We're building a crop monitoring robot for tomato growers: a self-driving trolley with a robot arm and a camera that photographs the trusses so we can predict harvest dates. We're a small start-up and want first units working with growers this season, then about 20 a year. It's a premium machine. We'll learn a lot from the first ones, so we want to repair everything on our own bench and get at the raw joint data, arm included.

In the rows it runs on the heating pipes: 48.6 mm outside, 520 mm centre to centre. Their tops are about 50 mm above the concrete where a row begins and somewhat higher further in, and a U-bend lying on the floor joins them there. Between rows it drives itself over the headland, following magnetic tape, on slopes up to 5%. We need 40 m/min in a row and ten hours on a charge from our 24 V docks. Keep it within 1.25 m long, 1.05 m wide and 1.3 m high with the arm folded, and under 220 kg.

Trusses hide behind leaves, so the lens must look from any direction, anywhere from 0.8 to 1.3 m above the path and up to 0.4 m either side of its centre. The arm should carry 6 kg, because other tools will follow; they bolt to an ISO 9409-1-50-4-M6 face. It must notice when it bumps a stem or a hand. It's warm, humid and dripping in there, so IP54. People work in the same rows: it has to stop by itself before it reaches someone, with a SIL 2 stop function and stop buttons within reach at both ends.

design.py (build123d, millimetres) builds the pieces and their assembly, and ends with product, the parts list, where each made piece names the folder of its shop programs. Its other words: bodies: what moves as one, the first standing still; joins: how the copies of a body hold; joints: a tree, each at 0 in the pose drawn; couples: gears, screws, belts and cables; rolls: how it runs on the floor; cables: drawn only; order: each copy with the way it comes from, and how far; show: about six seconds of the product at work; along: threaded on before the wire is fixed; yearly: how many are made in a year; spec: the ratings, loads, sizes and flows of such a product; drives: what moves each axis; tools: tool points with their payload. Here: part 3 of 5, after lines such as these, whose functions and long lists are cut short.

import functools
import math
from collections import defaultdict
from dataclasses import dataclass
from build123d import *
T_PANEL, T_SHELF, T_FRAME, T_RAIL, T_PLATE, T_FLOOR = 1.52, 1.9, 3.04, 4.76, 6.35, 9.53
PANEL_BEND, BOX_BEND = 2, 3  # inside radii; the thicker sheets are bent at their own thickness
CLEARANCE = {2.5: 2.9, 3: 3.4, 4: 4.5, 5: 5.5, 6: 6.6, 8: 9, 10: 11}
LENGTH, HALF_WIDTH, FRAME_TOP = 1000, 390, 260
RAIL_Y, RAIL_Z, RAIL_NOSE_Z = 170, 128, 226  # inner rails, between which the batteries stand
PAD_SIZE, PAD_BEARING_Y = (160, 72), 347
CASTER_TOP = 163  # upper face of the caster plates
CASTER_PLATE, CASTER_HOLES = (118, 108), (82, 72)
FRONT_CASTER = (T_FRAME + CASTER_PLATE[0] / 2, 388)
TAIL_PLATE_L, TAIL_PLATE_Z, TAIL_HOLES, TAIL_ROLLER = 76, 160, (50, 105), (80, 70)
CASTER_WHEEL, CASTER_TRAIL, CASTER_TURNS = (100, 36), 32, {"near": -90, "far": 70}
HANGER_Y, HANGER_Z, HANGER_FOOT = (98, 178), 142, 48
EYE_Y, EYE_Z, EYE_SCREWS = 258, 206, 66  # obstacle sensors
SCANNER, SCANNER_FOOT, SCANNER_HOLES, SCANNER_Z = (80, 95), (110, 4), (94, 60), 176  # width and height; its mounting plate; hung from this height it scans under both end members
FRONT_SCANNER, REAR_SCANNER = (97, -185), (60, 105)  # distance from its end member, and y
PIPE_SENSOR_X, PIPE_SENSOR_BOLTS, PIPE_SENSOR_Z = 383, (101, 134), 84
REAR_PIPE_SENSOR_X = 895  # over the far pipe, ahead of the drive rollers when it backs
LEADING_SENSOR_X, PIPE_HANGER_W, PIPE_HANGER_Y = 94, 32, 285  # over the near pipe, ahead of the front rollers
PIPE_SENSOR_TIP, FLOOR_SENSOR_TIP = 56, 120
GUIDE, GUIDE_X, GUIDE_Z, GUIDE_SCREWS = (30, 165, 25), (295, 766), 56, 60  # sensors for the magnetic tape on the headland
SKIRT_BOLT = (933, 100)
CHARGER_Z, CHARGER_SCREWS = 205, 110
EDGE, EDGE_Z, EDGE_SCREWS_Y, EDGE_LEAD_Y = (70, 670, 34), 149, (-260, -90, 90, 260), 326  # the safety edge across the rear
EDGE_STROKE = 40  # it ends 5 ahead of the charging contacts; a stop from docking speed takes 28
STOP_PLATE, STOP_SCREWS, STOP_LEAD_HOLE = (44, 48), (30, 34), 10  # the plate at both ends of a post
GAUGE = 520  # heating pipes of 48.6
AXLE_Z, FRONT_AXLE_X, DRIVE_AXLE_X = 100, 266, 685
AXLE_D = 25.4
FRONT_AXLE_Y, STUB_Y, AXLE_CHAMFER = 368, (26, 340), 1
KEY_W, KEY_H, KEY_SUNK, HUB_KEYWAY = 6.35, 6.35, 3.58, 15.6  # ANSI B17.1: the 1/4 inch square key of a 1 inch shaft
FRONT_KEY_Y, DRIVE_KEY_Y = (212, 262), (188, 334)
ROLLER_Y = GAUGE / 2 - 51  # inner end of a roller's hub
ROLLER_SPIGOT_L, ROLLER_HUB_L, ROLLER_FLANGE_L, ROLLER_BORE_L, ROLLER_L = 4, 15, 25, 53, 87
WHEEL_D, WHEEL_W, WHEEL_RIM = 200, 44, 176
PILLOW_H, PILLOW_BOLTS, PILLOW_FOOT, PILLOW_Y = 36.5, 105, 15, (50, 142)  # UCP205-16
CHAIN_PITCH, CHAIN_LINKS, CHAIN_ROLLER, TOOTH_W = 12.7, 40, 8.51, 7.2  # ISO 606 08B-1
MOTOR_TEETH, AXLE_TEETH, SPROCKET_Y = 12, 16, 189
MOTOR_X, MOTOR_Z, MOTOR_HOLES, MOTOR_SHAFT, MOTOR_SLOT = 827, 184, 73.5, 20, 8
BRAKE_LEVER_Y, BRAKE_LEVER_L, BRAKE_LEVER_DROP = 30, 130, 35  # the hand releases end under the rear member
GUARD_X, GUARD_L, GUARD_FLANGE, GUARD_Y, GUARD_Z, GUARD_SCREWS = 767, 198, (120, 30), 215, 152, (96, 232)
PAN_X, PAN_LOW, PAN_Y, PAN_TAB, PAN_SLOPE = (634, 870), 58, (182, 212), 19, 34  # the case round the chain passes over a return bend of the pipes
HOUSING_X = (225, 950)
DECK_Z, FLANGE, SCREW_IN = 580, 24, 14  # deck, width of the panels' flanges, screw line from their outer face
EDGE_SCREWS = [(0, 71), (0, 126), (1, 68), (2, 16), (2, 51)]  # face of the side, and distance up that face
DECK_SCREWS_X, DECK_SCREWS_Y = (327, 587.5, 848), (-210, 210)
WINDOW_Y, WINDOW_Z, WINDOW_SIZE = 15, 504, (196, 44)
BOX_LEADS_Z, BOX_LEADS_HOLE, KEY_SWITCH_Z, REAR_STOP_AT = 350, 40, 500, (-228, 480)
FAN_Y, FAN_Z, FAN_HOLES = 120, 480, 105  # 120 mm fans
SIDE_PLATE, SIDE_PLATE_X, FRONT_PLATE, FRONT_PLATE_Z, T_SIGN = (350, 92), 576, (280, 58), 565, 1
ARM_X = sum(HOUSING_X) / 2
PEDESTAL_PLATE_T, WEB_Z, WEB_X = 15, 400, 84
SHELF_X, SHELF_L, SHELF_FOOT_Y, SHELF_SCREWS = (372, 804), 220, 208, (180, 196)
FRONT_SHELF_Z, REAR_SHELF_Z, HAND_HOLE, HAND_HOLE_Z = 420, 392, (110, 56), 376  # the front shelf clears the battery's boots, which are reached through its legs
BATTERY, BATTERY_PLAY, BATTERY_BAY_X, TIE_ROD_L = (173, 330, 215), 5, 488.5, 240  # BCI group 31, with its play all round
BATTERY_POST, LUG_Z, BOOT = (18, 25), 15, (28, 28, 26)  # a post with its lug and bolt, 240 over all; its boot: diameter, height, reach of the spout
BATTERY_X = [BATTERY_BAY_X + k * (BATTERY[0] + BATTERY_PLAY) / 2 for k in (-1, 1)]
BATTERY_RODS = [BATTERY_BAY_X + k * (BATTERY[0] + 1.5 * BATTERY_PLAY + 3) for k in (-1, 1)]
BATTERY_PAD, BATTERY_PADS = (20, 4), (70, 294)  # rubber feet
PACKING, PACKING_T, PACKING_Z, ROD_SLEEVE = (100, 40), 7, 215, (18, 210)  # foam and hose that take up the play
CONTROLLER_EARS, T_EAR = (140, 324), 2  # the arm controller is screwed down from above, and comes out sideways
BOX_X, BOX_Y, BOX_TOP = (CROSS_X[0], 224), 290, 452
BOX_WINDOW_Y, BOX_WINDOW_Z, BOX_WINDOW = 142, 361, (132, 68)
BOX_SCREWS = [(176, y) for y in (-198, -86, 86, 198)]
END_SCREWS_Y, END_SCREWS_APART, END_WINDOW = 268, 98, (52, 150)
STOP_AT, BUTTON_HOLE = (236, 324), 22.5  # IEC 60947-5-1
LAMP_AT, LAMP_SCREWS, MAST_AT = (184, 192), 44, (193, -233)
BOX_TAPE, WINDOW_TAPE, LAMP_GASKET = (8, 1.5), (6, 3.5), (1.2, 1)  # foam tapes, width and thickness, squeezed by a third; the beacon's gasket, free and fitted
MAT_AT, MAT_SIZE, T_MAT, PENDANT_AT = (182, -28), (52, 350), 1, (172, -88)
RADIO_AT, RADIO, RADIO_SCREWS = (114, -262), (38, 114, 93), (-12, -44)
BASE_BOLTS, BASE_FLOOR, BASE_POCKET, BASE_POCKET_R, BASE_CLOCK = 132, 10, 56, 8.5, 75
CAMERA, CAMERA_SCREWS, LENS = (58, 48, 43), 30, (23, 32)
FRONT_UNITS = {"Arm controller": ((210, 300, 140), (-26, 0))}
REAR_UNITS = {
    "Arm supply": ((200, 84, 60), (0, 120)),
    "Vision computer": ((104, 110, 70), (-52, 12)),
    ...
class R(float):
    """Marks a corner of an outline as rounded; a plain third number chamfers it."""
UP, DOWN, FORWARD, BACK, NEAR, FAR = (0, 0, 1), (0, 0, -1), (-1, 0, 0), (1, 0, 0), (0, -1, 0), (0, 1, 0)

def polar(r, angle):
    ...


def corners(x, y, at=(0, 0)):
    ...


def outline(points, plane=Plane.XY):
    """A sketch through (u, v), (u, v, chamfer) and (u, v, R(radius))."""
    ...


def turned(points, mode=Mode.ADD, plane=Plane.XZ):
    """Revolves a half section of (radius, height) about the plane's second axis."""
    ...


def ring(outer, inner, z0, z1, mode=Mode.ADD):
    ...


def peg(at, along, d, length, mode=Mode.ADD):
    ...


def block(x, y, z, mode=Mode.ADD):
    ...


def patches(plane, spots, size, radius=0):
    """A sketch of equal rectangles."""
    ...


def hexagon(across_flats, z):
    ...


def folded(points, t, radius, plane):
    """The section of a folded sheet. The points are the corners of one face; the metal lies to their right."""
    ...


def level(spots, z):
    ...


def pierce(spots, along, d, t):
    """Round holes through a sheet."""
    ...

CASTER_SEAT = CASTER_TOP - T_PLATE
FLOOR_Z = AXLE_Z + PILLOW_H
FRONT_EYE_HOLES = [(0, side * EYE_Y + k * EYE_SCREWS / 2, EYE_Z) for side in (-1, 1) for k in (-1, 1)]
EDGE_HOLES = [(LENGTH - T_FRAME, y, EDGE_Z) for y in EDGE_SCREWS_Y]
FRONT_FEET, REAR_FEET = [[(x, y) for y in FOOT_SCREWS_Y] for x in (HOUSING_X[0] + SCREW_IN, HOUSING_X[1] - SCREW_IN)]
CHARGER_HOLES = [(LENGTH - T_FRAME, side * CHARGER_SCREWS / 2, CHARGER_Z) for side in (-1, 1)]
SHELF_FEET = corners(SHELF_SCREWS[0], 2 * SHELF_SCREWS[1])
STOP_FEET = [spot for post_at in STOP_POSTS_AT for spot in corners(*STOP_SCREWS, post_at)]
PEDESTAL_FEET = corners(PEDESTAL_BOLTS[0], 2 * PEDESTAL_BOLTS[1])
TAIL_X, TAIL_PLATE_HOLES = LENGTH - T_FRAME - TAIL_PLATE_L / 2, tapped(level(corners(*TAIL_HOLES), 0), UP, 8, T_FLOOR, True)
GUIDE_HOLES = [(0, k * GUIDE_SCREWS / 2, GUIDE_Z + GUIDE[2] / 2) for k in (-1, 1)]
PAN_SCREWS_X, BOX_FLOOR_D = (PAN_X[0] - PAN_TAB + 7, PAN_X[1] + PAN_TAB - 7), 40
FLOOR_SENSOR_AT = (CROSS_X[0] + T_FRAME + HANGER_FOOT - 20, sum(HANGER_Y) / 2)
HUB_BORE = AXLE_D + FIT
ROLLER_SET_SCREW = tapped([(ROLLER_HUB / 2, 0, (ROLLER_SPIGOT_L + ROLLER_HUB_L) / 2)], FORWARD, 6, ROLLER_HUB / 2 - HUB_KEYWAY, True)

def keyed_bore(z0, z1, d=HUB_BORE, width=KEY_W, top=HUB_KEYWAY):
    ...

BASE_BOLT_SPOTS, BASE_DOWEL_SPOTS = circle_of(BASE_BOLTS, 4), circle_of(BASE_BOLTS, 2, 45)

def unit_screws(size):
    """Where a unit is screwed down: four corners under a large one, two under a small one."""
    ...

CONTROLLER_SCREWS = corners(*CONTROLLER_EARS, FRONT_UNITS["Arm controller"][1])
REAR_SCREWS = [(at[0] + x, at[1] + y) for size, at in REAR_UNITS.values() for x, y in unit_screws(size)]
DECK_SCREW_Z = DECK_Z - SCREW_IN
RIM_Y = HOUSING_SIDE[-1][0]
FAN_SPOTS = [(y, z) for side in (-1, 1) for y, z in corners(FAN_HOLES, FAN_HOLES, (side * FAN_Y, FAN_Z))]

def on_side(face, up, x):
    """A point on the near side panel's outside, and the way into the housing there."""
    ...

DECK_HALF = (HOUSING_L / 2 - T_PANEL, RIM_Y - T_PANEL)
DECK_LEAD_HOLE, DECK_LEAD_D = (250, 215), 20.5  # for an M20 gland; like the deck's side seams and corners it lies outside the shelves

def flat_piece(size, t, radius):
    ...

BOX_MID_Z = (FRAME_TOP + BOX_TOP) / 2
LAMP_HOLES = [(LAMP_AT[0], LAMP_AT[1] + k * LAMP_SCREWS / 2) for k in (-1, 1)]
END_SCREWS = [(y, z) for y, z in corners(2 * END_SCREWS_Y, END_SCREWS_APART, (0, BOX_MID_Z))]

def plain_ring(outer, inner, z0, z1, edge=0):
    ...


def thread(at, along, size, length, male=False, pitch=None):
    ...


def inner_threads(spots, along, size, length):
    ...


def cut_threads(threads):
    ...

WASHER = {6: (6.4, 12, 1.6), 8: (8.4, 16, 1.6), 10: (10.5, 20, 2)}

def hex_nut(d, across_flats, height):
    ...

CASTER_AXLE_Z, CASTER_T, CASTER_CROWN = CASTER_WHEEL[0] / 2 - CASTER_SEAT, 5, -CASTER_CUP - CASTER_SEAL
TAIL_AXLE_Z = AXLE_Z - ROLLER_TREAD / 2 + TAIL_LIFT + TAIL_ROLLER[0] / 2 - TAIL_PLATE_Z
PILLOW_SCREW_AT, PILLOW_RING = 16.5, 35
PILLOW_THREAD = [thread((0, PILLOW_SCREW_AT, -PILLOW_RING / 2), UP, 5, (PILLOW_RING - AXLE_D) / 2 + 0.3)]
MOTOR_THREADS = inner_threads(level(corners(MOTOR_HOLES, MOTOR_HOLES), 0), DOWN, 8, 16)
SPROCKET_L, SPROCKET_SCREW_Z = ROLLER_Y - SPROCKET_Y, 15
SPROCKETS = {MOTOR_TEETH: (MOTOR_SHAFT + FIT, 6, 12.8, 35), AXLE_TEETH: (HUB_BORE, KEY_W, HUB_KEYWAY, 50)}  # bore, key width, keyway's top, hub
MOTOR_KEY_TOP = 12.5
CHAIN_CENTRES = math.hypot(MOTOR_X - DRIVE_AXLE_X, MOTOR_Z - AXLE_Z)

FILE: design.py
def make_pillow_block():  # hangs from its foot, the shaft along y
    with BuildPart() as housing:
        block((-70, 70), (-19, 19), (PILLOW_H - PILLOW_FOOT, PILLOW_H))
        peg((0, -13, 0), FAR, 68, 26)
        extrude(outline([(-33, 0), (33, 0), (39, PILLOW_H - 1), (-39, PILLOW_H - 1)], Plane.XZ), 11, both=True)
        peg((0, -20, 0), FAR, PILLOW_RING + 0.08, 40, Mode.SUBTRACT)
        peg((0, -6.05, 0), FAR, 42.08, 12.1, Mode.SUBTRACT)
        pierce([(k * PILLOW_BOLTS / 2, 0, PILLOW_H) for k in (-1, 1)], DOWN, 13, PILLOW_FOOT)
    return housing.part


def make_pillow_ring():
    with BuildPart() as inner:
        peg((0, -14, 0), FAR, PILLOW_RING, 34)
        peg((0, -6, 0), FAR, 42, 12)
        peg((0, -14, 0), FAR, HUB_BORE, 34, Mode.SUBTRACT)
        cut_threads(PILLOW_THREAD)
    return inner.part


def make_gearmotor():
    with BuildPart() as case:
        extrude(patches(Plane.XY, [(0, 0)], (88, 88), 6), -52)
        turned([(0, 3), (20, 3), (20, -52), (42, -52), (42, -117, 3), (35, -117), (35, -160, R(5)), (0, -160)])
        peg((0, 0, 3), DOWN, MOTOR_SHAFT + 0.08, 40, Mode.SUBTRACT)
        peg((0, 0, -9.95), DOWN, 30.1, 10.1, Mode.SUBTRACT)
        cut_threads(MOTOR_THREADS)
    return case.part


def make_brake_lever():
    """The yoke of the gearmotor's hand release, with its handle."""
    with BuildPart() as lever:
        ring(80, 70, -5, 5)
        block((-40, -6), (-40, 40), (-5, 5), Mode.SUBTRACT)
        peg((37, 0, 0), BACK, 8, BRAKE_LEVER_L - 37)
        turned([(0, BRAKE_LEVER_L - 22), (9, BRAKE_LEVER_L - 22, R(4)), (9, BRAKE_LEVER_L + 8, R(6)), (0, BRAKE_LEVER_L + 8)], plane=Plane((0, 0, 0), UP, FAR))
    return lever.part


def make_release_switch():
    """On the brake's cover; its plunger feels the yoke."""
    with BuildPart() as switch:
        block((30, 47), (-10, 10), (7, 19))
        ring(70, 0, 7, 19, Mode.SUBTRACT)
        peg((38, 0, 7), DOWN, 3, 2)
    return switch.part


def make_gearmotor_shaft():
    end = ROLLER_Y - RAIL_Y
    with BuildPart() as shaft:
        peg((0, 0, -36), UP, MOTOR_SHAFT, 36 + end)
        peg((0, 0, -10), DOWN, 30, 10)
        block((0, MOTOR_KEY_TOP), (-3, 3), (end - SPROCKET_L, end))
    return shaft.part


def pitch_radius(teeth):
    return CHAIN_PITCH / 2 / math.sin(math.pi / teeth)


def sprocket_thread(teeth):
    _, _, top, hub = SPROCKETS[teeth]
    return [thread((hub / 2, 0, SPROCKET_SCREW_Z), FORWARD, 6, hub / 2 - top + 0.1)]


def make_sprocket(teeth):
    (bore, key, top, hub), r = SPROCKETS[teeth], pitch_radius(teeth)
    with BuildPart() as sprocket:
        peg((0, 0, 0), UP, 2 * r + 4, TOOTH_W)
        with BuildSketch() as gaps:
            with PolarLocations(r, teeth):
                Circle(CHAIN_ROLLER / 2 + 0.03)
                Polygon((-1.6, -3.6), (4, -7), (4, 7), (-1.6, 3.6), align=None)
        extrude(amount=TOOTH_W, mode=Mode.SUBTRACT)
        peg((0, 0, 0), UP, hub, SPROCKET_L)
        keyed_bore(0, SPROCKET_L, bore, key, top)
        cut_threads(sprocket_thread(teeth))
    return sprocket.part


@functools.cache
def chain_pins():
    """The pins round both pitch circles, from the slack side's middle: the axle at the origin, the motor on +x."""
    big, small = pitch_radius(AXLE_TEETH), pitch_radius(MOTOR_TEETH)
    leaves = math.degrees(math.acos((big - small) / CHAIN_CENTRES))
    arc = lambda x, r, a0, a1: [Vector(x) + Vector(*polar(r, a0 + (a1 - a0) * k / 400)) for k in range(401)]
    round_motor, round_axle = arc((CHAIN_CENTRES, 0), small, -leaves, leaves), arc((0, 0), big, leaves, 360 - leaves)
    pins = [(round_axle[-1] + round_motor[0]) / 2]
    path = [pins[0], *round_motor, *round_axle, pins[0]]
    for a, b in zip(path, path[1:]):
        while (b - pins[-1]).length >= CHAIN_PITCH and len(pins) < CHAIN_LINKS:
            way, back = (b - a).normalized(), a - pins[-1]
            pins.append(a + way * (math.sqrt(way.dot(back) ** 2 + CHAIN_PITCH**2 - back.length**2) - way.dot(back)))
    return [(p.X, p.Y) for p in pins]


def make_chain():
    pins, inner = chain_pins(), 7.75 / 2
    with BuildPart() as chain:
        for k, (a, b) in enumerate(zip(pins, pins[1:] + pins[:1])):
            link = Vector(b) - Vector(a)
            with BuildSketch(mode=Mode.PRIVATE) as plate:
                with Locations((Vector(a) + Vector(b)) / 2):
                    SlotCenterToCenter(link.length, 11.8 - k % 2, rotation=math.degrees(math.atan2(link.Y, link.X)))
            for z in (inner + 1.6 * (k % 2), -inner - 1.6 * (1 + k % 2)):
                extrude(Pos(0, 0, z) * plate.sketch, 1.6, clean=False)
        with Locations(*pins):
            Cylinder(CHAIN_ROLLER / 2, 2 * inner)
    return chain.part


# ---------------------------------------------------------------- electrics
EYE_THREADS = inner_threads([(0, k * EYE_SCREWS / 2, 0) for k in (-1, 1)], BACK, 3, 10)
CHARGER_T = 18
EDGE_THREADS = inner_threads([(0, y, 0) for y in EDGE_SCREWS_Y], BACK, 5, 9)
GUIDE_THREADS = inner_threads([(T_FRAME, y, z) for _, y, z in GUIDE_HOLES], BACK, 4, 10)
KEY_NECK, KEY_BODY, KEY_STUDS, KEY_STUD_L = 12, (50, 46), 26, 16
GLAND_LEADS, GLAND_H, GLAND_THREAD, GLAND_NUT = ((5, 2.6), (3, -3.4)), 24, 9, 5  # each lead's diameter and place in the insert
FAN_THREADS = inner_threads(level(corners(FAN_HOLES, FAN_HOLES), 0), UP, 4, 25)
BOX_UNIT = (58, 144, 146)
BOX_UNIT_THREADS = inner_threads([(0, y - BOX_WINDOW_Y, 0) for _, y in BOX_SCREWS[2:]], UP, 5, 12)
LAMP_THREADS = inner_threads([(0, k * LAMP_SCREWS / 2, 0) for k in (-1, 1)], UP, 4, 10)
RADIO_THREADS = inner_threads([(0, y, 0) for y in RADIO_SCREWS], UP, 4, 10)
CAMERA_THREADS = inner_threads([(k * CAMERA_SCREWS / 2, -CAMERA[1] / 2, 0) for k in (-1, 1)], FAR, 3, 7)
BATTERY_POSTS = [(0, side * (BATTERY[1] / 2 - 35)) for side in (-1, 1)]
ANTENNA_POSTS = {"upright": (-2, 48), "rod": (-11, -29), "raised": (9, -38), "lying": (-9, -50), "stub": (6, 24)}
ANTENNA_POST_H, KNUCKLE, RADIO_TERMINALS = 12, 6, ((-10, 2), (6, -18))
PENDANT, PENDANT_STOP_Y = (52, 164, 17), -40
STOP_STATION = (68, 68, 50)
STATION_THREADS = inner_threads(level(corners(*STOP_SCREWS), 0), UP, 5, 8)
SENSOR_L, SENSOR_NUT, PANEL_NUT = 60, 4, 6


def unit_threads(size):
    return inner_threads(level(unit_screws(size), 0), UP, 4, 10)


def make_shelf_unit(size, fins=0):
    """A cased unit, with its terminal strip on a step along its front."""
    length, width, height = size
    with BuildPart() as unit:
        extrude(patches(Plane.XY, [(0, 0)], (length, width), 3), height)
        block((-length / 2, 14 - length / 2), (-width / 2, width / 2), (height - 12, height), Mode.SUBTRACT)
        block((2 - length / 2, 12 - length / 2), (6 - width / 2, width / 2 - 6), (height - 12, height - 2))
        for k in range(fins):
            y = (k - (fins - 1) / 2) * (width - 12) / fins
            block((14 - length / 2, length / 2), (y - 2.5, y + 2.5), (height - 12, height), Mode.SUBTRACT)
        cut_threads(unit_threads(size))
    return unit.part


def make_arm_controller():
    size = FRONT_UNITS["Arm controller"][0]
    x, z = -size[0] / 2, WINDOW_Z - FRONT_SHELF_Z
    with BuildPart() as unit:
        extrude(patches(Plane.XY, [(0, 0)], size[:2], 4), size[2])
        extrude(patches(Plane.XY, [(0, 0)], (CONTROLLER_EARS[0] + 24, CONTROLLER_EARS[1] + 18), 4), T_EAR)
        pierce(level(corners(*CONTROLLER_EARS), 0), UP, CLEARANCE[5], T_EAR)
        peg((x, 84, z), FORWARD, 36, 8)
        peg((x, 84, z), FORWARD, 22, 13)
        extrude(patches(Plane.YZ.offset(x), [(y, z) for y in (5, 20, 35, 50)], (8, 30), 2), 6, dir=FORWARD)
    return unit.part


def make_battery():
    with BuildPart() as battery:
        extrude(patches(Plane.XY, [(0, 0)], BATTERY[:2], 8), BATTERY[2])
        for at in level(BATTERY_POSTS, BATTERY[2]):
            peg(at, UP, *BATTERY_POST)
    return battery.part


def make_terminal_boot():
    """Pushed over a post and its lug; the lead leaves by the spout, toward +x."""
    (d, height, reach), (post, post_h) = BOOT, BATTERY_POST
    with BuildPart() as boot:
        turned([(0, 0), (d / 2, 0), (d / 2, height, R(5)), (0, height)])
        peg((0, 0, LUG_Z), BACK, 12, reach)
        peg((0, 0, 0), UP, post - 0.4, post_h, Mode.SUBTRACT)
        peg((0, 0, LUG_Z), BACK, 6.5, reach, Mode.SUBTRACT)
    return boot.part


def make_battery_pad():
    d, h = BATTERY_PAD
    with BuildPart() as pad:
        turned([(0, 0), (d / 2, 0), (0.42 * d, -h), (0, -h)])
    return pad.part

def make_battery_packing():
    return flat_piece(PACKING, PACKING_T, 0)


def make_battery_spacer():
    """Stands between the two batteries, shut in by floor plate, rails and bar."""
    return flat_piece((BATTERY[2] + BATTERY_PAD[1], 2 * RAIL_Y), PACKING_T, 0)


def make_rod_sleeve():
    return plain_ring(ROD_SLEEVE[0], 5.8, 0, ROD_SLEEVE[1])


def make_tie_rod():
    with BuildPart() as rod:
        peg((0, 0, 0), DOWN, 6, TIE_ROD_L)
    return rod.part


def make_obstacle_sensor():
    with BuildPart() as sensor:
        extrude(patches(Plane.YZ, [(0, 0)], (80, 46), 5), 72)
        peg((0, 0, 0), FORWARD, 14, 1.5)
        cut_threads(EYE_THREADS)
    return sensor.part


def make_scanner():
    """Hangs from its mounting plate; the beam leaves the hood 67 under it."""
    (width, height), (length, t) = SCANNER, SCANNER_FOOT
    with BuildPart() as scanner:
        extrude(patches(Plane.XY, [(0, 0)], (length, width), 6), -t)
        extrude(patches(Plane.XY, [(0, 0)], (width, width), 8), -45)
        turned([(0, -45), (35, -45), (29, 8 - height), (31, 8 - height), (31, -height, R(3)), (0, -height)])
        pierce(level(corners(*SCANNER_HOLES), 0), DOWN, CLEARANCE[5], t)
    return scanner.part


def make_safety_edge():
    """A hollow rubber profile with a contact strip, on its rail."""
    depth, length, half = EDGE[0], EDGE[1], EDGE[2] / 2
    with BuildPart() as edge:
        extrude(outline([(0, -half), (depth, -half, R(12)), (depth, half, R(12)), (0, half)], Plane.XZ), length / 2, both=True)
        extrude(patches(Plane.XZ, [(depth - 3 - EDGE_STROKE / 2, 0)], (EDGE_STROKE, 2 * half - 6), 9), length / 2 - 3, both=True, mode=Mode.SUBTRACT)
        cut_threads(EDGE_THREADS)
    return edge.part


def make_guide_sensor():
    with BuildPart() as sensor:
        extrude(patches(Plane.XY.offset(GUIDE_Z), [(T_FRAME + GUIDE[0] / 2, 0)], GUIDE[:2], 3), GUIDE[2])
        cut_threads(GUIDE_THREADS)
    return sensor.part


def make_barrel_sensor():
    with BuildPart() as sensor:
        turned([(0, 0), (9, 0, 0.5), (9, SENSOR_L), (5, SENSOR_L), (5, SENSOR_L + 8), (0, SENSOR_L + 8)])
    return sensor.part


def make_sensor_nut():
    return hex_nut(18, 24, SENSOR_NUT)


def make_panel_nut():
    return hex_nut(22, 27, PANEL_NUT)


def make_charging_block():
    with BuildPart() as holder:
        extrude(patches(Plane.YZ, [(0, 0)], (130, 50), 5), CHARGER_T)
        pierce([(0, k * CHARGER_SCREWS / 2, 0) for k in (-1, 1)], BACK, CLEARANCE[5], CHARGER_T)
    return holder.part


def make_charging_contact():
    with BuildPart() as contact:
        extrude(outline([(0, -16), (7, -16, 3), (7, 16, 3), (0, 16)], Plane.XZ), 15, both=True)
    return contact.part


def make_fan():
    with BuildPart() as fan:
        extrude(patches(Plane.XY, [(0, 0)], (120, 120), 6), 25)
        ring(114, 42, 0, 25, Mode.SUBTRACT)
        with Locations((0, 0, 23.5)):
            Box(116, 4, 3, rotation=(0, 0, 45))
            Box(116, 4, 3, rotation=(0, 0, -45))
        for d in (60, 78, 96):
            ring(d + 2, d - 2, 23, 25)
        with Locations((0, 0, 11)):
            with PolarLocations(37, 7):
                Box(35, 24, 1.5, rotation=(35, 0, 0))
        cut_threads(FAN_THREADS)
    return fan.part


def panel_switch(collar, height):
    """A switch for a 22 mm hole: z = 0 is the panel's face."""
    turned([(0, -48), (10, -48), (10, -16), (11, -16), (11, 0), (collar / 2, 0), (collar / 2, height, 2), (0, height)])


def make_stop_switch():
    with BuildPart() as switch:
        panel_switch(42, 12)
    return switch.part


def make_mushroom():
    with BuildPart() as button:
        turned([(0, 0), (13, 0), (13, 6), (19, 6, R(1)), (19, 21, R(5)), (0, 22)])
    return button.part


def make_stop_station():
    with BuildPart() as station:
        extrude(patches(Plane.XY, [(0, 0)], STOP_STATION[:2], 5), STOP_STATION[2])
        cut_threads(STATION_THREADS)
    return station.part


def make_key_switch():
    """A battery isolator: its neck passes through the panel from behind, and each pole has an M8 stud."""
    r, depth = KEY_BODY[0] / 2, KEY_BODY[1]
    with BuildPart() as switch:
        turned([(0, -depth), (r, -depth, 2), (r, -T_PANEL), (11, -T_PANEL), (11, KEY_NECK, 1), (0, KEY_NECK)])
        for k in (-1, 1):
            peg((0, k * KEY_STUDS / 2, -depth), DOWN, 16, 7)
            peg((0, k * KEY_STUDS / 2, -depth), DOWN, 8, KEY_STUD_L)
        extrude(patches(Plane.XY.offset(KEY_NECK), [(0, 0)], (18, 5), 2), 24)
    return switch.part


def make_box_unit():
    """A controller that stands behind one of the box's windows."""
    with BuildPart() as unit:
        extrude(patches(Plane.XY, [(0, 0)], BOX_UNIT[:2], 2), BOX_UNIT[2])
        cut_threads(BOX_UNIT_THREADS)
    return unit.part


def make_charge_display():
    return flat_piece((78, 30), 4, 2)


def make_lamp_base():
    with BuildPart() as base:
        turned([(0, 0), (34, 0), (34, 10), (37, 12), (37, 20), (0, 20)])
        cut_threads(LAMP_THREADS)
    return base.part


def make_lamp_gasket():
    with BuildPart() as gasket:
        ring(68, CLEARANCE[8], 0, LAMP_GASKET[0])
        pierce([(0, k * LAMP_SCREWS / 2, 0) for k in (-1, 1)], UP, 4, LAMP_GASKET[0])
    return gasket.part


def make_box_gasket():
    """Stuck on the front panel under the box's top and ends; the slit at the box's floor is left as a drain."""
    (width, t), y, z = BOX_TAPE, BOX_Y + 2, BOX_TOP + 2
    with BuildPart() as tape:
        extrude(folded([(-y, FRAME_TOP + 4), (-y, z), (y, z), (y, FRAME_TOP + 4)], width, 0.5, Plane.YZ), t, dir=FORWARD)
    return tape.part


def make_window_gasket():
    width, t = WINDOW_TAPE
    with BuildPart() as tape:
        extrude(patches(Plane.YZ, [(0, 0)], [side + 2 * width for side in BOX_WINDOW], 3 + width), t, dir=BACK)
        extrude(patches(Plane.YZ, [(0, 0)], BOX_WINDOW, 3), t, dir=BACK, mode=Mode.SUBTRACT)
    return tape.part


def make_corner_sealant():
    """Fills the open corner between the box's top and one of its ends."""
    bend, depth = BOX_BEND + T_PANEL, BOX_X[1] - BOX_X[0] - BOX_TAPE[1]
    with BuildPart() as bead:
        block((0, depth), (-bend - 0.5, 0), (-bend - 0.5, 0))
        fillet([e for e in bead.edges() if any(tuple(v) == (0, 0, 0) for v in e.vertices())], bend)
        block((0, T_PANEL), (-bend - 0.5, -bend), (-bend - 0.5, -bend), Mode.SUBTRACT)
    return bead.part


def make_lamp_lens():
    with BuildPart() as lens:
        turned([(35, 20), (37, 20), (34, 78, R(7)), (0, 78), (0, 76), (32, 76, R(5))])
    return lens.part


def make_mast_antenna():
    with BuildPart() as mast:
        turned([(0, -12), (4, -12), (4, 0), (7.5, 0), (7.5, 10), (5, 10), (5, 16), (7, 16), (7, 46), (5.5, 48), (4, 182, R(3)), (0, 182)])
    return mast.part


def make_pendant():
    with BuildPart() as pendant:
        extrude(patches(Plane.XY, [(0, 0)], PENDANT[:2], 14), PENDANT[2])
        fillet(pendant.edges().group_by(Axis.Z)[-1], 4)
        extrude(patches(Plane.XY.offset(PENDANT[2]), [(0, y) for y in (5, 25, 45)], (26, 12), 3), 1)
        block((PENDANT[0] / 2 - 1, PENDANT[0] / 2 + 4), (-20, 20), (3, 12))  # the enabling switch
    return pendant.part


def make_pendant_collar():
    return plain_ring(40, 0, 0, 5)


def make_radio():
    with BuildPart() as radio:
        extrude(patches(Plane.XY, [(0, 0)], RADIO[:2], 3), RADIO[2])
        extrude(patches(Plane.YZ.offset(-RADIO[0] / 2), [(-24, 32)], (52, 54)), 0.5, mode=Mode.SUBTRACT)
        extrude(patches(Plane.XZ.offset(RADIO[1] / 2), [(2, 20), (2, 44)], (15, 17), 1), 10, dir=FAR, mode=Mode.SUBTRACT)
        for at in level(ANTENNA_POSTS.values(), RADIO[2]):
            peg(at, UP, 8, ANTENNA_POST_H)
        cut_threads(RADIO_THREADS)
    return radio.part


def make_radio_terminal():
    return flat_piece((12, 18), 16, 1)


def make_radio_clip():
    with BuildPart() as clip:
        extrude(folded([(-22, 12), (-22, 0), (0, 0), (0, 24)][::-1], 1.5, 1, Plane.XZ), 17, both=True)
    return clip.part


def make_paddle_antenna():
    with BuildPart() as antenna:
        peg((0, -4, 0), FAR, 2 * KNUCKLE, 8)
        extrude(outline([(-4, 0), (4, 0), (8, 30), (8, 110, R(4)), (-8, 110, R(4)), (-8, 30)], Plane.XZ), 3.5, both=True)
    return antenna.part


def make_rod_antenna(length):
    with BuildPart() as antenna:
        turned([(0, 0), (4, 0), (4, 20), (2.5, length, R(1.5)), (0, length)])
    return antenna.part


def make_camera():
    (length, width, height), (lens, reach) = CAMERA, LENS
    with BuildPart() as camera:
        extrude(patches(Plane.YZ, [(0, 0)], (width, height), 3), length / 2, both=True)
        for x, d, l in ((0, lens + 4, 5), (5, lens - 2, reach - 5), (9, lens, 7), (21, lens, 11)):
            peg((length / 2 + x, 0, 3), BACK, d, l)
        peg((length / 2 + reach, 0, 3), FORWARD, lens - 5, 3, Mode.SUBTRACT)
        for y in (-11, 11):
            peg((-length / 2, y, -10), FORWARD, 11, 6)
        cut_threads(CAMERA_THREADS)
    return camera.part


def make_flange_fitting():
    """A button or socket for an M8 hole."""
    with BuildPart() as fitting:
        turned([(0, -8), (4, -8), (4, 0), (5, 0), (5, 2.5, 0.6), (0, 2.5)])
    return fitting.part


def make_grommet(hole, t=T_PANEL):
    r = hole / 2
    with BuildPart() as grommet:
        turned([(r - 4, 2), (r + 3, 2, R(1.5)), (r + 3, 0), (r, 0), (r, -t), (r + 1.2, -t), (r - 0.3, -t - 2), (r - 4, -t - 2)])
    return grommet.part


def make_deck_gland():
    with BuildPart() as gland:
        turned([(0, -GLAND_THREAD), (10, -GLAND_THREAD), (10, 0), (11.5, 0), (11.5, GLAND_H, R(4)), (0, GLAND_H)])
        extrude(hexagon(24, 0), 5)
        for d, x in GLAND_LEADS:
            peg((x, 0, -GLAND_THREAD), UP, d, GLAND_THREAD + GLAND_H, Mode.SUBTRACT)
    return gland.part


def make_gland_nut():
    return hex_nut(20, 26, GLAND_NUT)


def make_deck_sealant():
    """The bead in the corner between the deck and an end panel"""
    x = DECK_HALF[0]
    with BuildPart() as bead:
        extrude(outline([(x, 0), (x, 4), (x - 7, 0)], Plane.XZ), DECK_HALF[1] - 5, both=True)
    return bead.part


def make_plug_body(size):
    with BuildPart() as body:
        extrude(patches(Plane.XY, [(0, 0)], size[:2], 4), size[2])
        fillet(body.edges().group_by(Axis.Z)[-1], 2)
    return body.part


# ================================================================ where every copy stands, what holds it, and the order
PLACES, BODIES = defaultdict(list), defaultdict(list, frame=[])
JOINS, JOINTS, COUPLES, DRIVES, ORDER, WHEELS = [], [], [], [], [], []
HERE = Location()


def put(piece, at=HERE, body="frame"):
    PLACES[piece].append(at)
    BODIES[body].append(name := f"{piece}-{len(PLACES[piece])}")
    return name


def copies(piece, shape):
    return [at * shape for at in PLACES[piece]]


def facing(at, z, x=None):
    return Location(Plane(at, x_dir=x, z_dir=z))


def point(frame, x=0, y=0, z=0):
    return [round(v, 3) for v in (frame * Pos(x, y, z)).position]


def way_of(frame, way=UP):
    return [round(v, 6) for v in (frame * Pos(*way)).position - frame.position]


def step(names, way=None, travel=60):
    names = [names] if isinstance(names, str) else list(names)
    return {"put": names, "from": list(way), "travel": travel} if way else {"put": names}


def by_way_of(entry, *moves):
    """The same step, along several straight moves from its place outward."""
    return {"put": entry["put"], "path": [list(move) for move in moves]}


def group(name, steps, way, travel=200):
    return [{"group": name, "steps": steps}, step("@" + name, way, travel)]


def join(how, piece, *others):
    JOINS.extend([piece, other, how] for other in others)
    return piece


def fasten(piece, spots, out, frame=HERE, body="frame", travel=45):
    """Screws, nuts or washers at the spots, z pointing out, as one step."""
    return step([put(piece, frame * facing(at, out), body) for at in spots], way_of(frame, out), travel)


def clinch(size, sheet, spots, out, frame=HERE):
    nuts = fasten(f"Clinch nut M{size}", spots, out, frame, travel=8)
    join("press", sheet, *nuts["put"])
    return nuts


def hinge(name, on, moves, at, axis, **more):
    JOINTS.append({"name": name, "type": "hinge", "on": on, "moves": moves, "at": list(at), "axis": list(axis), **more})


# Every screw and nut is set in medium threadlocker, which also seals the threads that pass through the arm's walls.
SIDES = {"near": -1, "far": 1}

# ---------------------------------------------------------------- frame, MIG fillet welds
cross = put("Cross member")
floor_plate = put("Floor plate")
front_member, rear_member, hanger = put("Front member"), put("Rear member"), put("Sensor hanger")
rails = {side: put(f"{word.title()} rail") for word, side in SIDES.items()}
members = {side: put(f"{word.title()} side member") for word, side in SIDES.items()}
ORDER += [step(floor_plate), *[step(rails[side], (0, side, 0)) for side in rails]]
GUIDE_FRAMES = [facing((x, 0, 0), UP, way) for x, way in zip(GUIDE_X, (BACK, FORWARD))]
ORDER += [step([join("weld", put("Guide hanger", at), floor_plate) for at in GUIDE_FRAMES], DOWN)]
ORDER += [*group("cross member", [step(cross), clinch(5, cross, level(FRONT_FEET, FRAME_TOP - T_FRAME), DOWN)], FORWARD, 60), step(hanger, DOWN)]
far_member = members[SIDES["far"]]
ORDER += [step(members[SIDES["near"]], NEAR)]
ORDER += group("far side member", [step(far_member), clinch(5, far_member, level(STOP_FEET, FRAME_TOP - T_FRAME), DOWN)], FAR, 60)
ORDER += [step(front_member, FORWARD)]
ORDER += group("rear member", [step(rear_member), clinch(5, rear_member, level(REAR_FEET, FRAME_TOP - T_FRAME), DOWN), clinch(5, rear_member, CHARGER_HOLES, FORWARD)], BACK, 120)
join("weld", hanger, cross)
for side in SIDES.values():
    join("weld", rails[side], floor_plate, cross, rear_member, members[side])
    join("weld", members[side], cross, front_member, rear_member)
    plate = join("weld", put("Caster plate", Pos(FRONT_CASTER[0], side * FRONT_CASTER[1], CASTER_SEAT)), members[side], front_member)
    outer = join("weld", put("Gusset", facing((FRONT_CASTER[0], side * HALF_WIDTH, CASTER_TOP), UP, (0, side, 0))), plate, members[side])
    pad = join("weld", put("Bearing pad", facing((FRONT_AXLE_X, side * PAD_BEARING_Y, FLOOR_Z), UP, (side, 0, 0))), members[side])
    inner = join("weld", put("Gusset", facing((FRONT_AXLE_X, side * (HALF_WIDTH - T_FRAME), FLOOR_Z + T_FLOOR), UP, (0, -side, 0))), pad, members[side])
    tail = join("weld", put("Tail plate", facing((TAIL_X, side * GAUGE / 2, TAIL_PLATE_Z), UP, (side, 0, 0))), rails[side], members[side], rear_member)
    ORDER += [step(plate, DOWN), step(outer, (0, side, 0)), step(inner, DOWN, 160), step(pad, DOWN, 80), step(tail, DOWN, 100)]
SCANNERS_AT = [Pos(T_FRAME + FRONT_SCANNER[0], FRONT_SCANNER[1], SCANNER_Z), facing((LENGTH - T_FRAME - REAR_SCANNER[0], REAR_SCANNER[1], SCANNER_Z), UP, FORWARD)]
for piece, at, member in zip(("Front scanner shelf", "Rear scanner shelf"), SCANNERS_AT, (front_member, rear_member)):
    plate = join("weld", put(piece, at), member)
    ORDER += group(piece.lower(), [step(plate), clinch(5, plate, level(corners(*SCANNER_HOLES), T_FRAME), UP, at)], DOWN, 120)
ORDER += [step(join("weld", put("Pipe hanger", Pos(LEADING_SENSOR_X, 0, 0)), members[SIDES["near"]]), DOWN)]
ORDER += [step(put("Safety edge", Pos(LENGTH, 0, EDGE_Z)), BACK), fasten("Button screw M5x10", EDGE_HOLES, FORWARD)]


# ---------------------------------------------------------------- casters and axles
def fit_caster(name, x, y, to_the_open, turn=0):
    """Outside the frame the screws go in from above; under it from below, with their nuts brought in from the open side."""
    seat, top = CASTER_SEAT, CASTER_TOP
    at, fork, wheel, under = Pos(x, y, seat), f"{name} fork", f"{name} caster", seat - CASTER_T
    swivelled = at * Rot(0, 0, turn)
    axle = facing(point(swivelled, CASTER_TRAIL, 0, CASTER_AXLE_Z), way_of(swivelled, FAR))
    parts = [put("Caster top", at), put("Caster fork", swivelled, fork), put("Caster wheel", axle, wheel), put("Caster seal", swivelled, fork)]
    hinge(f"{name} swivel", "frame", fork, (x, y, seat + CASTER_CROWN), UP)
    hinge(wheel, fork, wheel, point(axle), way_of(axle))
    WHEELS.append([wheel, parts[2]])
    steps = [step(parts, DOWN, 120)]
    for k in (-1, 1):
        row, past_fork = [(x + i * CASTER_HOLES[0] / 2, y + k * CASTER_HOLES[1] / 2) for i in (-1, 1)], [(0, 0, -22), (0, k * 10, 0), (0, 0, -150)]
        if abs(row[0][1]) > HALF_WIDTH:
            steps += [fasten("Button screw M8x20", level(row, top), UP), by_way_of(fasten("Nut M8", level(row, under), DOWN), *past_fork)]
        else:
            steps += [by_way_of(fasten("Button screw M8x20", level(row, under), DOWN), *past_fork), by_way_of(fasten("Nut M8", level(row, top), UP), (0, 0, 12), *to_the_open)]
    return steps


def fit_tail_roller(name, y):
    at = Pos(TAIL_X, y, TAIL_PLATE_Z)
    axle = facing(point(at, z=TAIL_AXLE_Z), FAR)
    hinge(name, "frame", name, point(axle), FAR)
    castor = by_way_of(step([put("Tail fork", at), put("Tail roller", axle, name)]), (-4, 0, 0), (0, 0, -120))
    return [castor, fasten("Cap screw M8x16", level(corners(*TAIL_HOLES), -CASTER_T), DOWN, at, travel=120)]


def fit_pillow_block(x, y, outward, body, slides_from):
    at = facing((x, y, AXLE_Z), UP, (outward, 0, 0))
    parts = [put("Pillow block", at), put("Pillow ring", at, body)]
    return [step(parts, (0, slides_from, 0), 150), fasten("Set screw M5x5", [(0, PILLOW_SCREW_AT, -AXLE_D / 2 - 5)], DOWN, at, body, 15)]


def bolt_pillow_blocks(x, ys, length):
    spots = [(x + k * PILLOW_BOLTS / 2, y) for y in ys for k in (-1, 1)]
    under = FLOOR_Z - PILLOW_FOOT
    return [fasten("Washer M10", level(spots, under), DOWN), fasten(f"Bolt M10x{length}", level(spots, under - WASHER[10][2]), DOWN)]


def fit_key(span, axle, body):
    length = span[1] - span[0]
    return step(put(f"Key {KEY_W}x{length}", axle * Pos(AXLE_D / 2 - KEY_SUNK, 0, sum(span) / 2), body), way_of(axle, BACK), 20)


def fit_roller(axle, body):
    screw_at = (AXLE_D / 2 - KEY_SUNK + KEY_H + 10, 0, ROLLER_Y + ROLLER_SET_SCREW[0].at[2])
    return [step(put("Rail roller", axle * Pos(0, 0, ROLLER_Y), body), way_of(axle), 180), fasten("Set screw M6x10", [screw_at], BACK, axle, body, 20)]


def fit_sprocket(piece, teeth, shaft, body, key_top, screw):
    at = shaft * Pos(0, 0, SPROCKET_Y)
    name = put(piece, at, body)
    return name, [step(name, way_of(shaft), 170), fasten(f"Set screw M6x{screw}", [(key_top + screw, 0, SPROCKET_SCREW_Z)], BACK, at, body, 20)]


CHAIN_PLANE = facing((DRIVE_AXLE_X, 0, AXLE_Z), NEAR, (MOTOR_X - DRIVE_AXLE_X, 0, MOTOR_Z - AXLE_Z))


def lever_frame(side):
    back, up = polar(1, -BRAKE_LEVER_DROP)
    return facing((MOTOR_X, side * BRAKE_LEVER_Y, MOTOR_Z), (0, side, 0), (back, 0, up))


def fit_drive(word, side):
    """Gearmotor, chain and stub axle of one side; each keyway points at a roller of the chain."""
    wheel, motor, out = f"{word} wheel", f"{word} motor", (0, side, 0)
    (ax, ay), (mx, my) = min(chain_pins()), max(chain_pins())
    axle = facing((DRIVE_AXLE_X, 0, AXLE_Z), out, way_of(CHAIN_PLANE, (ax, ay, 0)))
    shaft = facing((MOTOR_X, 0, MOTOR_Z), out, way_of(CHAIN_PLANE, (mx - CHAIN_CENTRES, my, 0)))
    face = facing((MOTOR_X, side * RAIL_Y, MOTOR_Z), out, BACK)
    gearmotor = [put("Gearmotor", face), put("Gearmotor shaft", shaft * Pos(0, 0, RAIL_Y), motor)]
    release = [put(piece, lever_frame(side)) for piece in ("Brake lever", "Release switch")]
    bolts = corners(MOTOR_HOLES, MOTOR_HOLES)
    small, fit_small = fit_sprocket("Motor sprocket", MOTOR_TEETH, shaft, motor, MOTOR_KEY_TOP, 6)
    steps = [{"put": [*gearmotor, *release], "path": [[0, -side * 5, 0], [0, 0, -150]]}]
    steps += [fasten("Washer M8", level(bolts, T_RAIL), UP, face), fasten("Button screw M8x20", level(bolts, T_RAIL + WASHER[8][2]), UP, face)]
    steps += [{**fit_small[0], "travel": 30}, fit_small[1]]

    built = [step(put("Stub axle", axle * Pos(0, 0, STUB_Y[0]), wheel))]
    for y in PILLOW_Y[::-1]:
        built += fit_pillow_block(DRIVE_AXLE_X, side * y, side, wheel, -side)
    large, fit_large = fit_sprocket("Axle sprocket", AXLE_TEETH, axle, wheel, AXLE_D / 2 - KEY_SUNK + KEY_H, 10)
    hub = axle * Pos(0, 0, ROLLER_Y + ROLLER_L)
    disc, tyre = put("Floor wheel", hub, wheel), put("Tyre", hub, wheel)
    built += [fit_key(DRIVE_KEY_Y, axle, wheel), *fit_large, *fit_roller(axle, wheel), step([disc, tyre], out)]
    built += [fasten("End washer", [(0, 0, WHEEL_W)], UP, hub, wheel), fasten("Cap screw M8x20", [(0, 0, WHEEL_W + 4)], UP, hub, wheel)]
    chain = put("Chain", Pos(0, side * (SPROCKET_Y + TOOTH_W / 2), 0) * CHAIN_PLANE)
    bolted = bolt_pillow_blocks(DRIVE_AXLE_X, [side * y for y in PILLOW_Y], 25)  # their tips stay inside the floor plate, under the battery
    steps += [*group(f"{word} axle", built, DOWN), *bolted, {"put": [chain], "in_place": "wound"}]
    hinge(wheel, "frame", wheel, point(axle, z=PILLOW_Y[1]), FAR)
    hinge(motor, "frame", motor, point(face), FAR)
    COUPLES.append({"follows": motor, "drive": wheel, "between": [small, large], "belt": chain})
    DRIVES.append({"joint": wheel, "by": gearmotor, "rated": 11, "peak": 22, "speed": 900, "brake": True})
    WHEELS.append([wheel, tyre])
    return steps


def fit_chain_case(word, side):
    """The welded pan closes the chain in from below, and the guard from the wheel's side."""
    pan_y, under = side * sum(PAN_Y) / 2, FRAME_TOP - T_RAIL - T_SHELF
    pan = put("Chain pan", Pos(0, pan_y, 0))
    inner = join("weld", put("Inner cheek", Pos(0, side * (PAN_Y[0] - T_SHELF / 2), 0)), pan)  # TIG stitches
    outer = join("weld", put("Outer cheek", Pos(0, side * (PAN_Y[1] + T_SHELF / 2), 0)), pan)
    steps = group(f"{word} chain case", [step(pan), step(inner, (0, -side, 0)), step(outer, (0, side, 0))], DOWN, 260)
    steps += [fasten("Button screw M4x6", [(x, pan_y, under) for x in PAN_SCREWS_X], DOWN)]
    at = facing((GUARD_X, 0, 0), UP, (side, 0, 0))
    guard, spots = put("Chain guard", at), [(k * GUARD_SCREWS[0] / 2, GUARD_SCREWS[1]) for k in (-1, 1)]
    steps += [{"group": f"{word} guard", "steps": [step(guard), clinch(5, guard, level(spots, under), DOWN, at)]}]
    return steps + [{"put": [f"@{word} guard"], "path": [[0, 0, -25], [46, 0, 0], [0, 0, -200]]}, fasten("Button screw M5x12", level(spots, FRAME_TOP), UP, at)]


for word, side in SIDES.items():
    ORDER += fit_caster(f"front {word}", FRONT_CASTER[0], side * FRONT_CASTER[1], [(0, -side * 40, 0), (0, 0, -200)], CASTER_TURNS[word])
    ORDER += fit_tail_roller(f"{word} tail roller", side * GAUGE / 2)
for word, side in SIDES.items():
    ORDER += fit_drive(word, side)

ends = {side: facing((FRONT_AXLE_X, 0, AXLE_Z), (0, side, 0), UP) for side in SIDES.values()}
built = [step(put("Front axle", ends[1], "front axle")), fit_key(FRONT_KEY_Y, ends[1], "front axle"), *fit_roller(ends[1], "front axle")]
built += [fit_key(FRONT_KEY_Y, ends[-1], "front axle"), step(put("Spacer tube", ends[1], "front axle"), NEAR, 620), *fit_roller(ends[-1], "front axle")]
for side in SIDES.values():
    built += fit_pillow_block(FRONT_AXLE_X, side * PAD_BEARING_Y, -side, "front axle", side)
ORDER += group("front axle", built, DOWN) + bolt_pillow_blocks(FRONT_AXLE_X, (-PAD_BEARING_Y, PAD_BEARING_Y), 30)
hinge("front axle", "frame", "front axle", (FRONT_AXLE_X, 0, AXLE_Z), FAR)


# ---------------------------------------------------------------- sensors and charging contacts
def fit_barrel_sensor(name, piece, x, y, sheet_z, tip_z, aside):
    upper = put("Sensor nut", Pos(x, y, sheet_z + T_FRAME))
    built, comes = group(f"{name} with nut", [step(put(piece, Pos(x, y, tip_z))), step(upper, DOWN, 40)], UP)
    return [built, by_way_of(comes, (0, 0, 32), aside, (0, 0, -200)), fasten("Sensor nut", [(x, y, sheet_z)], DOWN, travel=30)]


def bolt_through_skirt(x, z, side, grip):
    nut = fasten("Nut M6", [(x, side * (HALF_WIDTH - grip), z)], (0, -side, 0))
    return [fasten("Button screw M6x16", [(x, side * HALF_WIDTH, z)], (0, side, 0)), by_way_of(nut, (0, -side * 20, 0), (-side * 40, 0, 0), (0, 0, -150))]


for side in SIDES.values():
    ORDER += [by_way_of(step(put("Obstacle sensor", Pos(T_FRAME, side * EYE_Y, EYE_Z))), (2, 0, 0), (0, side * 12, 0), (0, 0, -200))]
ORDER += [fasten("Button screw M3x10", FRONT_EYE_HOLES, FORWARD)]
for at in SCANNERS_AT:
    ORDER += [step(put("Scanner", at), DOWN, 120), fasten("Button screw M5x10", level(corners(*SCANNER_HOLES), -SCANNER_FOOT[1]), DOWN, at, travel=120)]
ORDER += fit_barrel_sensor("leading pipe sensor", "Pipe sensor", LEADING_SENSOR_X, -GAUGE / 2, PIPE_SENSOR_Z, PIPE_SENSOR_TIP, (60, 0, 0))
ORDER += fit_barrel_sensor("floor sensor", "Floor sensor", *FLOOR_SENSOR_AT, HANGER_Z, FLOOR_SENSOR_TIP, (0, -70, 0))
for (word, side), x in zip(SIDES.items(), (PIPE_SENSOR_X, REAR_PIPE_SENSOR_X)):
    bracket, name = put("Sensor bracket", facing((x, 0, 0), UP, (-side, 0, 0))), f"{word} pipe sensor"
    ORDER += group(name, [step(bracket), *fit_barrel_sensor(name, "Pipe sensor", x, side * GAUGE / 2, PIPE_SENSOR_Z, PIPE_SENSOR_TIP, (60, 0, 0))], DOWN, 120)
    for z in PIPE_SENSOR_BOLTS:
        ORDER += bolt_through_skirt(x, z, side, 2 * T_FRAME)
ORDER += bolt_through_skirt(*SKIRT_BOLT, SIDES["near"], T_FRAME)
for at in GUIDE_FRAMES:
    ORDER += [step(put("Guide sensor", at), DOWN), fasten("Button screw M4x8", GUIDE_HOLES, FORWARD, at, travel=20)]
charger = [put("Charging block", Pos(LENGTH, 0, CHARGER_Z))] + [put("Charging contact", Pos(LENGTH + CHARGER_T, y, CHARGER_Z)) for y in (-28, 28)]
ORDER += [step(charger, BACK), fasten("Button screw M5x25", [(LENGTH + CHARGER_T, y, z) for _, y, z in CHARGER_HOLES], BACK)]

# ---------------------------------------------------------------- batteries, pedestal and shelves
BATTERY_Z = FLOOR_Z + T_FLOOR + BATTERY_PAD[1]
BATTERY_TOP = BATTERY_Z + BATTERY[2]
pads = fasten("Battery pad", [(*at, FLOOR_Z + T_FLOOR) for x in BATTERY_X for at in corners(*BATTERY_PADS, (x, 0))], DOWN)["put"]
join("glue", floor_plate, *pads)
ORDER += [step(pads, UP)]
for side in SIDES.values():
    packing = [put("Battery packing", facing((x, side * RAIL_Y, PACKING_Z), (0, -side, 0), BACK)) for x in BATTERY_X]
    ORDER += [step([join("glue", pad, rails[side]) for pad in packing], (0, -side, 0))]
front_battery, rear_battery = [put("Battery", Pos(x, 0, BATTERY_Z)) for x in BATTERY_X]
spacer = put("Battery spacer", facing((BATTERY_BAY_X - PACKING_T / 2, 0, (FLOOR_Z + T_FLOOR + BATTERY_TOP) / 2), BACK, UP))
ORDER += [step(front_battery, UP, 250), step(spacer, UP, 250), step(rear_battery, UP, 250), rods := fasten("Tie rod", [(x, 0, FLOOR_Z + TIE_ROD_L) for x in BATTERY_RODS], UP)]
ORDER += [step([join("press", put("Rod sleeve", Pos(x, 0, FLOOR_Z + T_FLOOR)), rod) for x, rod in zip(BATTERY_RODS, rods["put"])], UP, 250)]
BOOTS_AT = {(k, side): facing((x, side * BATTERY_POSTS[1][1], BATTERY_TOP), UP, FORWARD if k and side > 0 else BACK) for k, x in enumerate(BATTERY_X) for side in SIDES.values()}
ORDER += [step([join("press", put("Terminal boot", at), (front_battery, rear_battery)[k]) for (k, _), at in BOOTS_AT.items()], UP, 30)]
ORDER += [step(put("Battery bar", Pos(sum(BATTERY_RODS) / 2, 0, BATTERY_TOP)), UP), fasten("Nut M6", [(x, 0, BATTERY_TOP + T_FRAME) for x in BATTERY_RODS], UP)]

ARM_FOOT = Pos(ARM_X, 0, DECK_Z) * Rot(0, 0, BASE_CLOCK)
bridge = put("Pedestal bridge", Pos(ARM_X, 0, 0))
webs = [join("weld", put("Pedestal web", Pos(ARM_X + k * WEB_X, 0, 0)), bridge) for k in (-1, 1)]
pedestal_plate = join("weld", put("Pedestal plate", ARM_FOOT * Pos(0, 0, -PEDESTAL_PLATE_T)), bridge)
dowels = fasten("Dowel 6x16", level(BASE_DOWEL_SPOTS, -9), UP, ARM_FOOT)
join("press", pedestal_plate, *dowels["put"])
feet = [(ARM_X + x, y) for x, y in PEDESTAL_FEET]
ORDER += group("pedestal", [step(bridge), step(webs[0], FORWARD), step(webs[1], BACK), step(pedestal_plate, UP), dowels], UP)
ORDER += [fasten("Cap screw M8x20", level(feet, FRAME_TOP + T_RAIL), UP)]
for side in SIDES.values():
    ORDER += [by_way_of(fasten("Nut M8", [(x, y, FRAME_TOP - T_RAIL) for x, y in feet if y * side > 0], DOWN), (0, 0, -20), (0, side * 8, 0), (-90, 0, 0), (0, 0, -250))]
for word, side in SIDES.items():
    ORDER += fit_chain_case(word, side)

UNIT_AT, SHELF_STEPS = {}, []
for x, z, piece, units in zip(SHELF_X, (FRONT_SHELF_Z, REAR_SHELF_Z), ("Front shelf", "Rear shelf"), (FRONT_UNITS, REAR_UNITS)):
    UNIT_AT |= {name: Pos(x + at[0], at[1], z) for name, (_, at) in units.items()}
    at = Pos(x, 0, 0)
    sheet, loaded = put(piece, at), step([put(name, UNIT_AT[name]) for name in units], UP)
    if units is FRONT_UNITS:
        built = [step(sheet), clinch(5, sheet, level(CONTROLLER_SCREWS, z - T_SHELF), DOWN, at), loaded, fasten("Button screw M5x8", level(CONTROLLER_SCREWS, z + T_EAR), UP, at)]
    else:
        built = [step(sheet), loaded, fasten("Button screw M4x8", level(REAR_SCREWS, z - T_SHELF), DOWN, at)]
    SHELF_STEPS += [*group(piece.lower(), built, UP), fasten("Button screw M5x8", [(x + dx, y, FRAME_TOP + T_SHELF) for dx, y in SHELF_FEET], UP)]


# ---------------------------------------------------------------- housing
def edge_spots(side, x, depth):
    """The side panel's screws along one end, so deep under its face: each spot with the way out."""
    spots = [on_side(face, up, x) for face, up in EDGE_SCREWS]
    return [((x, -side * (at + inward * depth).Y, (at + inward * depth).Z), (0, side * inward.Y, -inward.Z)) for at, inward in spots]

def fit_end_panel(piece, at):
    panel = put(piece, at)
    steps = [step(panel)]
    for side in SIDES.values():
        steps += [clinch(4, panel, [spot], tuple(-Vector(out)), at) for spot, out in edge_spots(side, SCREW_IN, 2 * T_PANEL)]
    return steps


def fit_stop_button(at):
    return [step([put("Stop switch", at), put("Stop button", at * Pos(0, 0, 12))], way_of(at)), fasten("Panel nut", [(0, 0, -T_PANEL)], DOWN, at, travel=55)]


front_at, rear_at = Pos(HOUSING_X[0], 0, 0), Pos(HOUSING_X[1], 0, 0) * Rot(0, 0, 180)
KEY_SWITCH_AT = facing((HOUSING_X[1], 0, KEY_SWITCH_Z), BACK, UP)
built = fit_end_panel("Rear panel", rear_at)
built += [step([put("Fan", facing((HOUSING_X[1] - T_PANEL, side * FAN_Y, FAN_Z), FORWARD, UP)) for side in SIDES.values()], FORWARD)]
built += [fasten("Button screw M4x8", [(HOUSING_X[1], y, z) for y, z in FAN_SPOTS], BACK), step(put("Key switch", KEY_SWITCH_AT), FORWARD)]
built += [fasten("Panel nut", [(0, 0, 0)], UP, KEY_SWITCH_AT), *fit_stop_button(facing((HOUSING_X[1], *REAR_STOP_AT), BACK))]
front_wall = fit_end_panel("Front panel", front_at) + [step(join("snap", put("Wall grommet", facing((HOUSING_X[0], 0, BOX_LEADS_Z), FORWARD)), "Front panel-1"), FORWARD, 10)]
ORDER += [*group("front wall", front_wall, FORWARD), fasten("Button screw M5x8", level(FRONT_FEET, FRAME_TOP + T_PANEL), UP), *SHELF_STEPS]
ORDER += [*group("rear wall", built, BACK), by_way_of(fasten("Button screw M5x8", level(REAR_FEET, FRAME_TOP + T_PANEL), UP), (0, 0, 15), (-16, 0, 0), (0, -650, 0))]

deck_at = Pos(ARM_X, 0, DECK_Z)
deck = put("Deck", deck_at)
built = [step(deck), step(join("snap", put("Deck seal", deck_at), deck), UP, 10)]
built += [fasten("Deck gland", level([DECK_LEAD_HOLE], 0), UP, deck_at), fasten("Gland nut", level([DECK_LEAD_HOLE], -T_PANEL), DOWN, deck_at)]
for k in (-1, 1):
    built += [clinch(4, deck, [(k * (DECK_HALF[0] - T_PANEL), y, -SCREW_IN) for y in DECK_SCREWS_Y], (-k, 0, 0), deck_at)]
    built += [clinch(4, deck, [(x - ARM_X, k * (DECK_HALF[1] - T_PANEL), -SCREW_IN) for x in DECK_SCREWS_X], (0, -k, 0), deck_at)]
ORDER += group("deck", built, UP)
ORDER += [fasten("Button screw M4x8", [(x, y, DECK_SCREW_Z) for y in DECK_SCREWS_Y], out) for x, out in zip(HOUSING_X, (FORWARD, BACK))]
beads = [join("glue", put("Deck sealant", deck_at * Rot(0, 0, turn)), deck, panel) for turn, panel in ((180, "Front panel-1"), (0, "Rear panel-1"))]
ORDER += [{"put": beads, "in_place": "poured"}]
for side in SIDES.values():
    ORDER += [step(put("Side panel", facing((ARM_X, 0, 0), UP, (-side, 0, 0))), (0, side, 0))]
    for (first, out), (second, _) in zip(edge_spots(side, HOUSING_X[0] + SCREW_IN, 0), edge_spots(side, HOUSING_X[1] - SCREW_IN, 0)):
        ORDER += [fasten("Button screw M4x8", [first, second], out)]
    ORDER += [fasten("Button screw M4x8", [(x, side * RIM_Y, DECK_SCREW_Z) for x in DECK_SCREWS_X], (0, side, 0))]
at, inward = on_side(1, 70, SIDE_PLATE_X)
ORDER += [step(join("glue", put("Side name plate", facing(at, -inward, BACK)), "Side panel-1"), tuple(-inward))]
ORDER += [step(join("glue", put("Front name plate", facing((HOUSING_X[0], 0, FRONT_PLATE_Z), FORWARD, NEAR)), "Front panel-1"), FORWARD)]

# ---------------------------------------------------------------- control box and radio
box = put("Control box")
LAMP_Z = BOX_TOP + LAMP_GASKET[1]
corners_at = [Pos(BOX_X[0], side * BOX_Y, BOX_TOP) * Rot(90 * (side < 0), 0, 0) for side in SIDES.values()]
built = [step(box), {"put": [join("glue", put("Corner sealant", at), box) for at in corners_at], "in_place": "poured"}]
built += [step([join("glue", put("Window gasket", Pos(BOX_X[0] + T_PANEL, side * BOX_WINDOW_Y, BOX_WINDOW_Z)), box) for side in SIDES.values()], BACK, 100)]
built += [step(put("Lamp gasket", Pos(*LAMP_AT, (BOX_TOP + LAMP_Z - LAMP_GASKET[0]) / 2)), UP), step([put(piece, Pos(*LAMP_AT, LAMP_Z)) for piece in ("Lamp base", "Lamp lens")], UP)]
built += [fasten("Button screw M4x8", level(LAMP_HOLES, BOX_TOP - T_PANEL), DOWN)]
built += [step(put("Mast antenna", Pos(*MAST_AT, BOX_TOP)), UP), fasten("Nut M8", level([MAST_AT], BOX_TOP - T_PANEL), DOWN)]
built += fit_stop_button(facing((BOX_X[0], *STOP_AT), FORWARD))
for word, side in SIDES.items():
    at = facing((0, 0, BOX_MID_Z), (0, 0, side), BACK)
    plate = put("Box end plate", at)
    nuts = clinch(4, plate, [(BOX_X[0] + 2 * T_PANEL, END_SCREWS_Y, k * END_SCREWS_APART / 2) for k in (-1, 1)], BACK, at)
    built += group(f"{word} end plate", [step(plate), nuts], BACK, 100)
built += [fasten("Button screw M4x8", [(BOX_X[0], *at) for at in END_SCREWS], FORWARD)]
BOX_UNIT_AT = {side: Pos(BOX_SCREWS[0][0], side * BOX_WINDOW_Y, FRAME_TOP + T_PANEL) for side in SIDES.values()}
display = put("Charge display", facing((BOX_SCREWS[0][0] - BOX_UNIT[0] / 2, BOX_WINDOW_Y + 22, BOX_WINDOW_Z - 16), FORWARD, NEAR))
built += [step(put("Trolley controller", BOX_UNIT_AT[-1]), BACK, 100), step([put("Safety controller", BOX_UNIT_AT[1]), display], BACK, 100)]
built += [step(mat := join("glue", put("Pendant mat", Pos(*MAT_AT, BOX_TOP)), box), UP)]
ORDER += [step(join("glue", put("Box gasket", front_at), "Front panel-1"), FORWARD)]
ORDER += [*group("control box", built, FORWARD), fasten("Button screw M5x12", level(BOX_SCREWS, FRAME_TOP - T_FRAME), DOWN)]
ORDER += [step(join("snap", put("Floor grommet", facing((BOX_SCREWS[0][0], 0, FRAME_TOP - T_FRAME), DOWN)), box), DOWN, 12)]
PENDANT_FRAME = Pos(*PENDANT_AT, BOX_TOP + T_MAT)
collar_at = PENDANT_FRAME * Pos(0, PENDANT_STOP_Y, PENDANT[2])
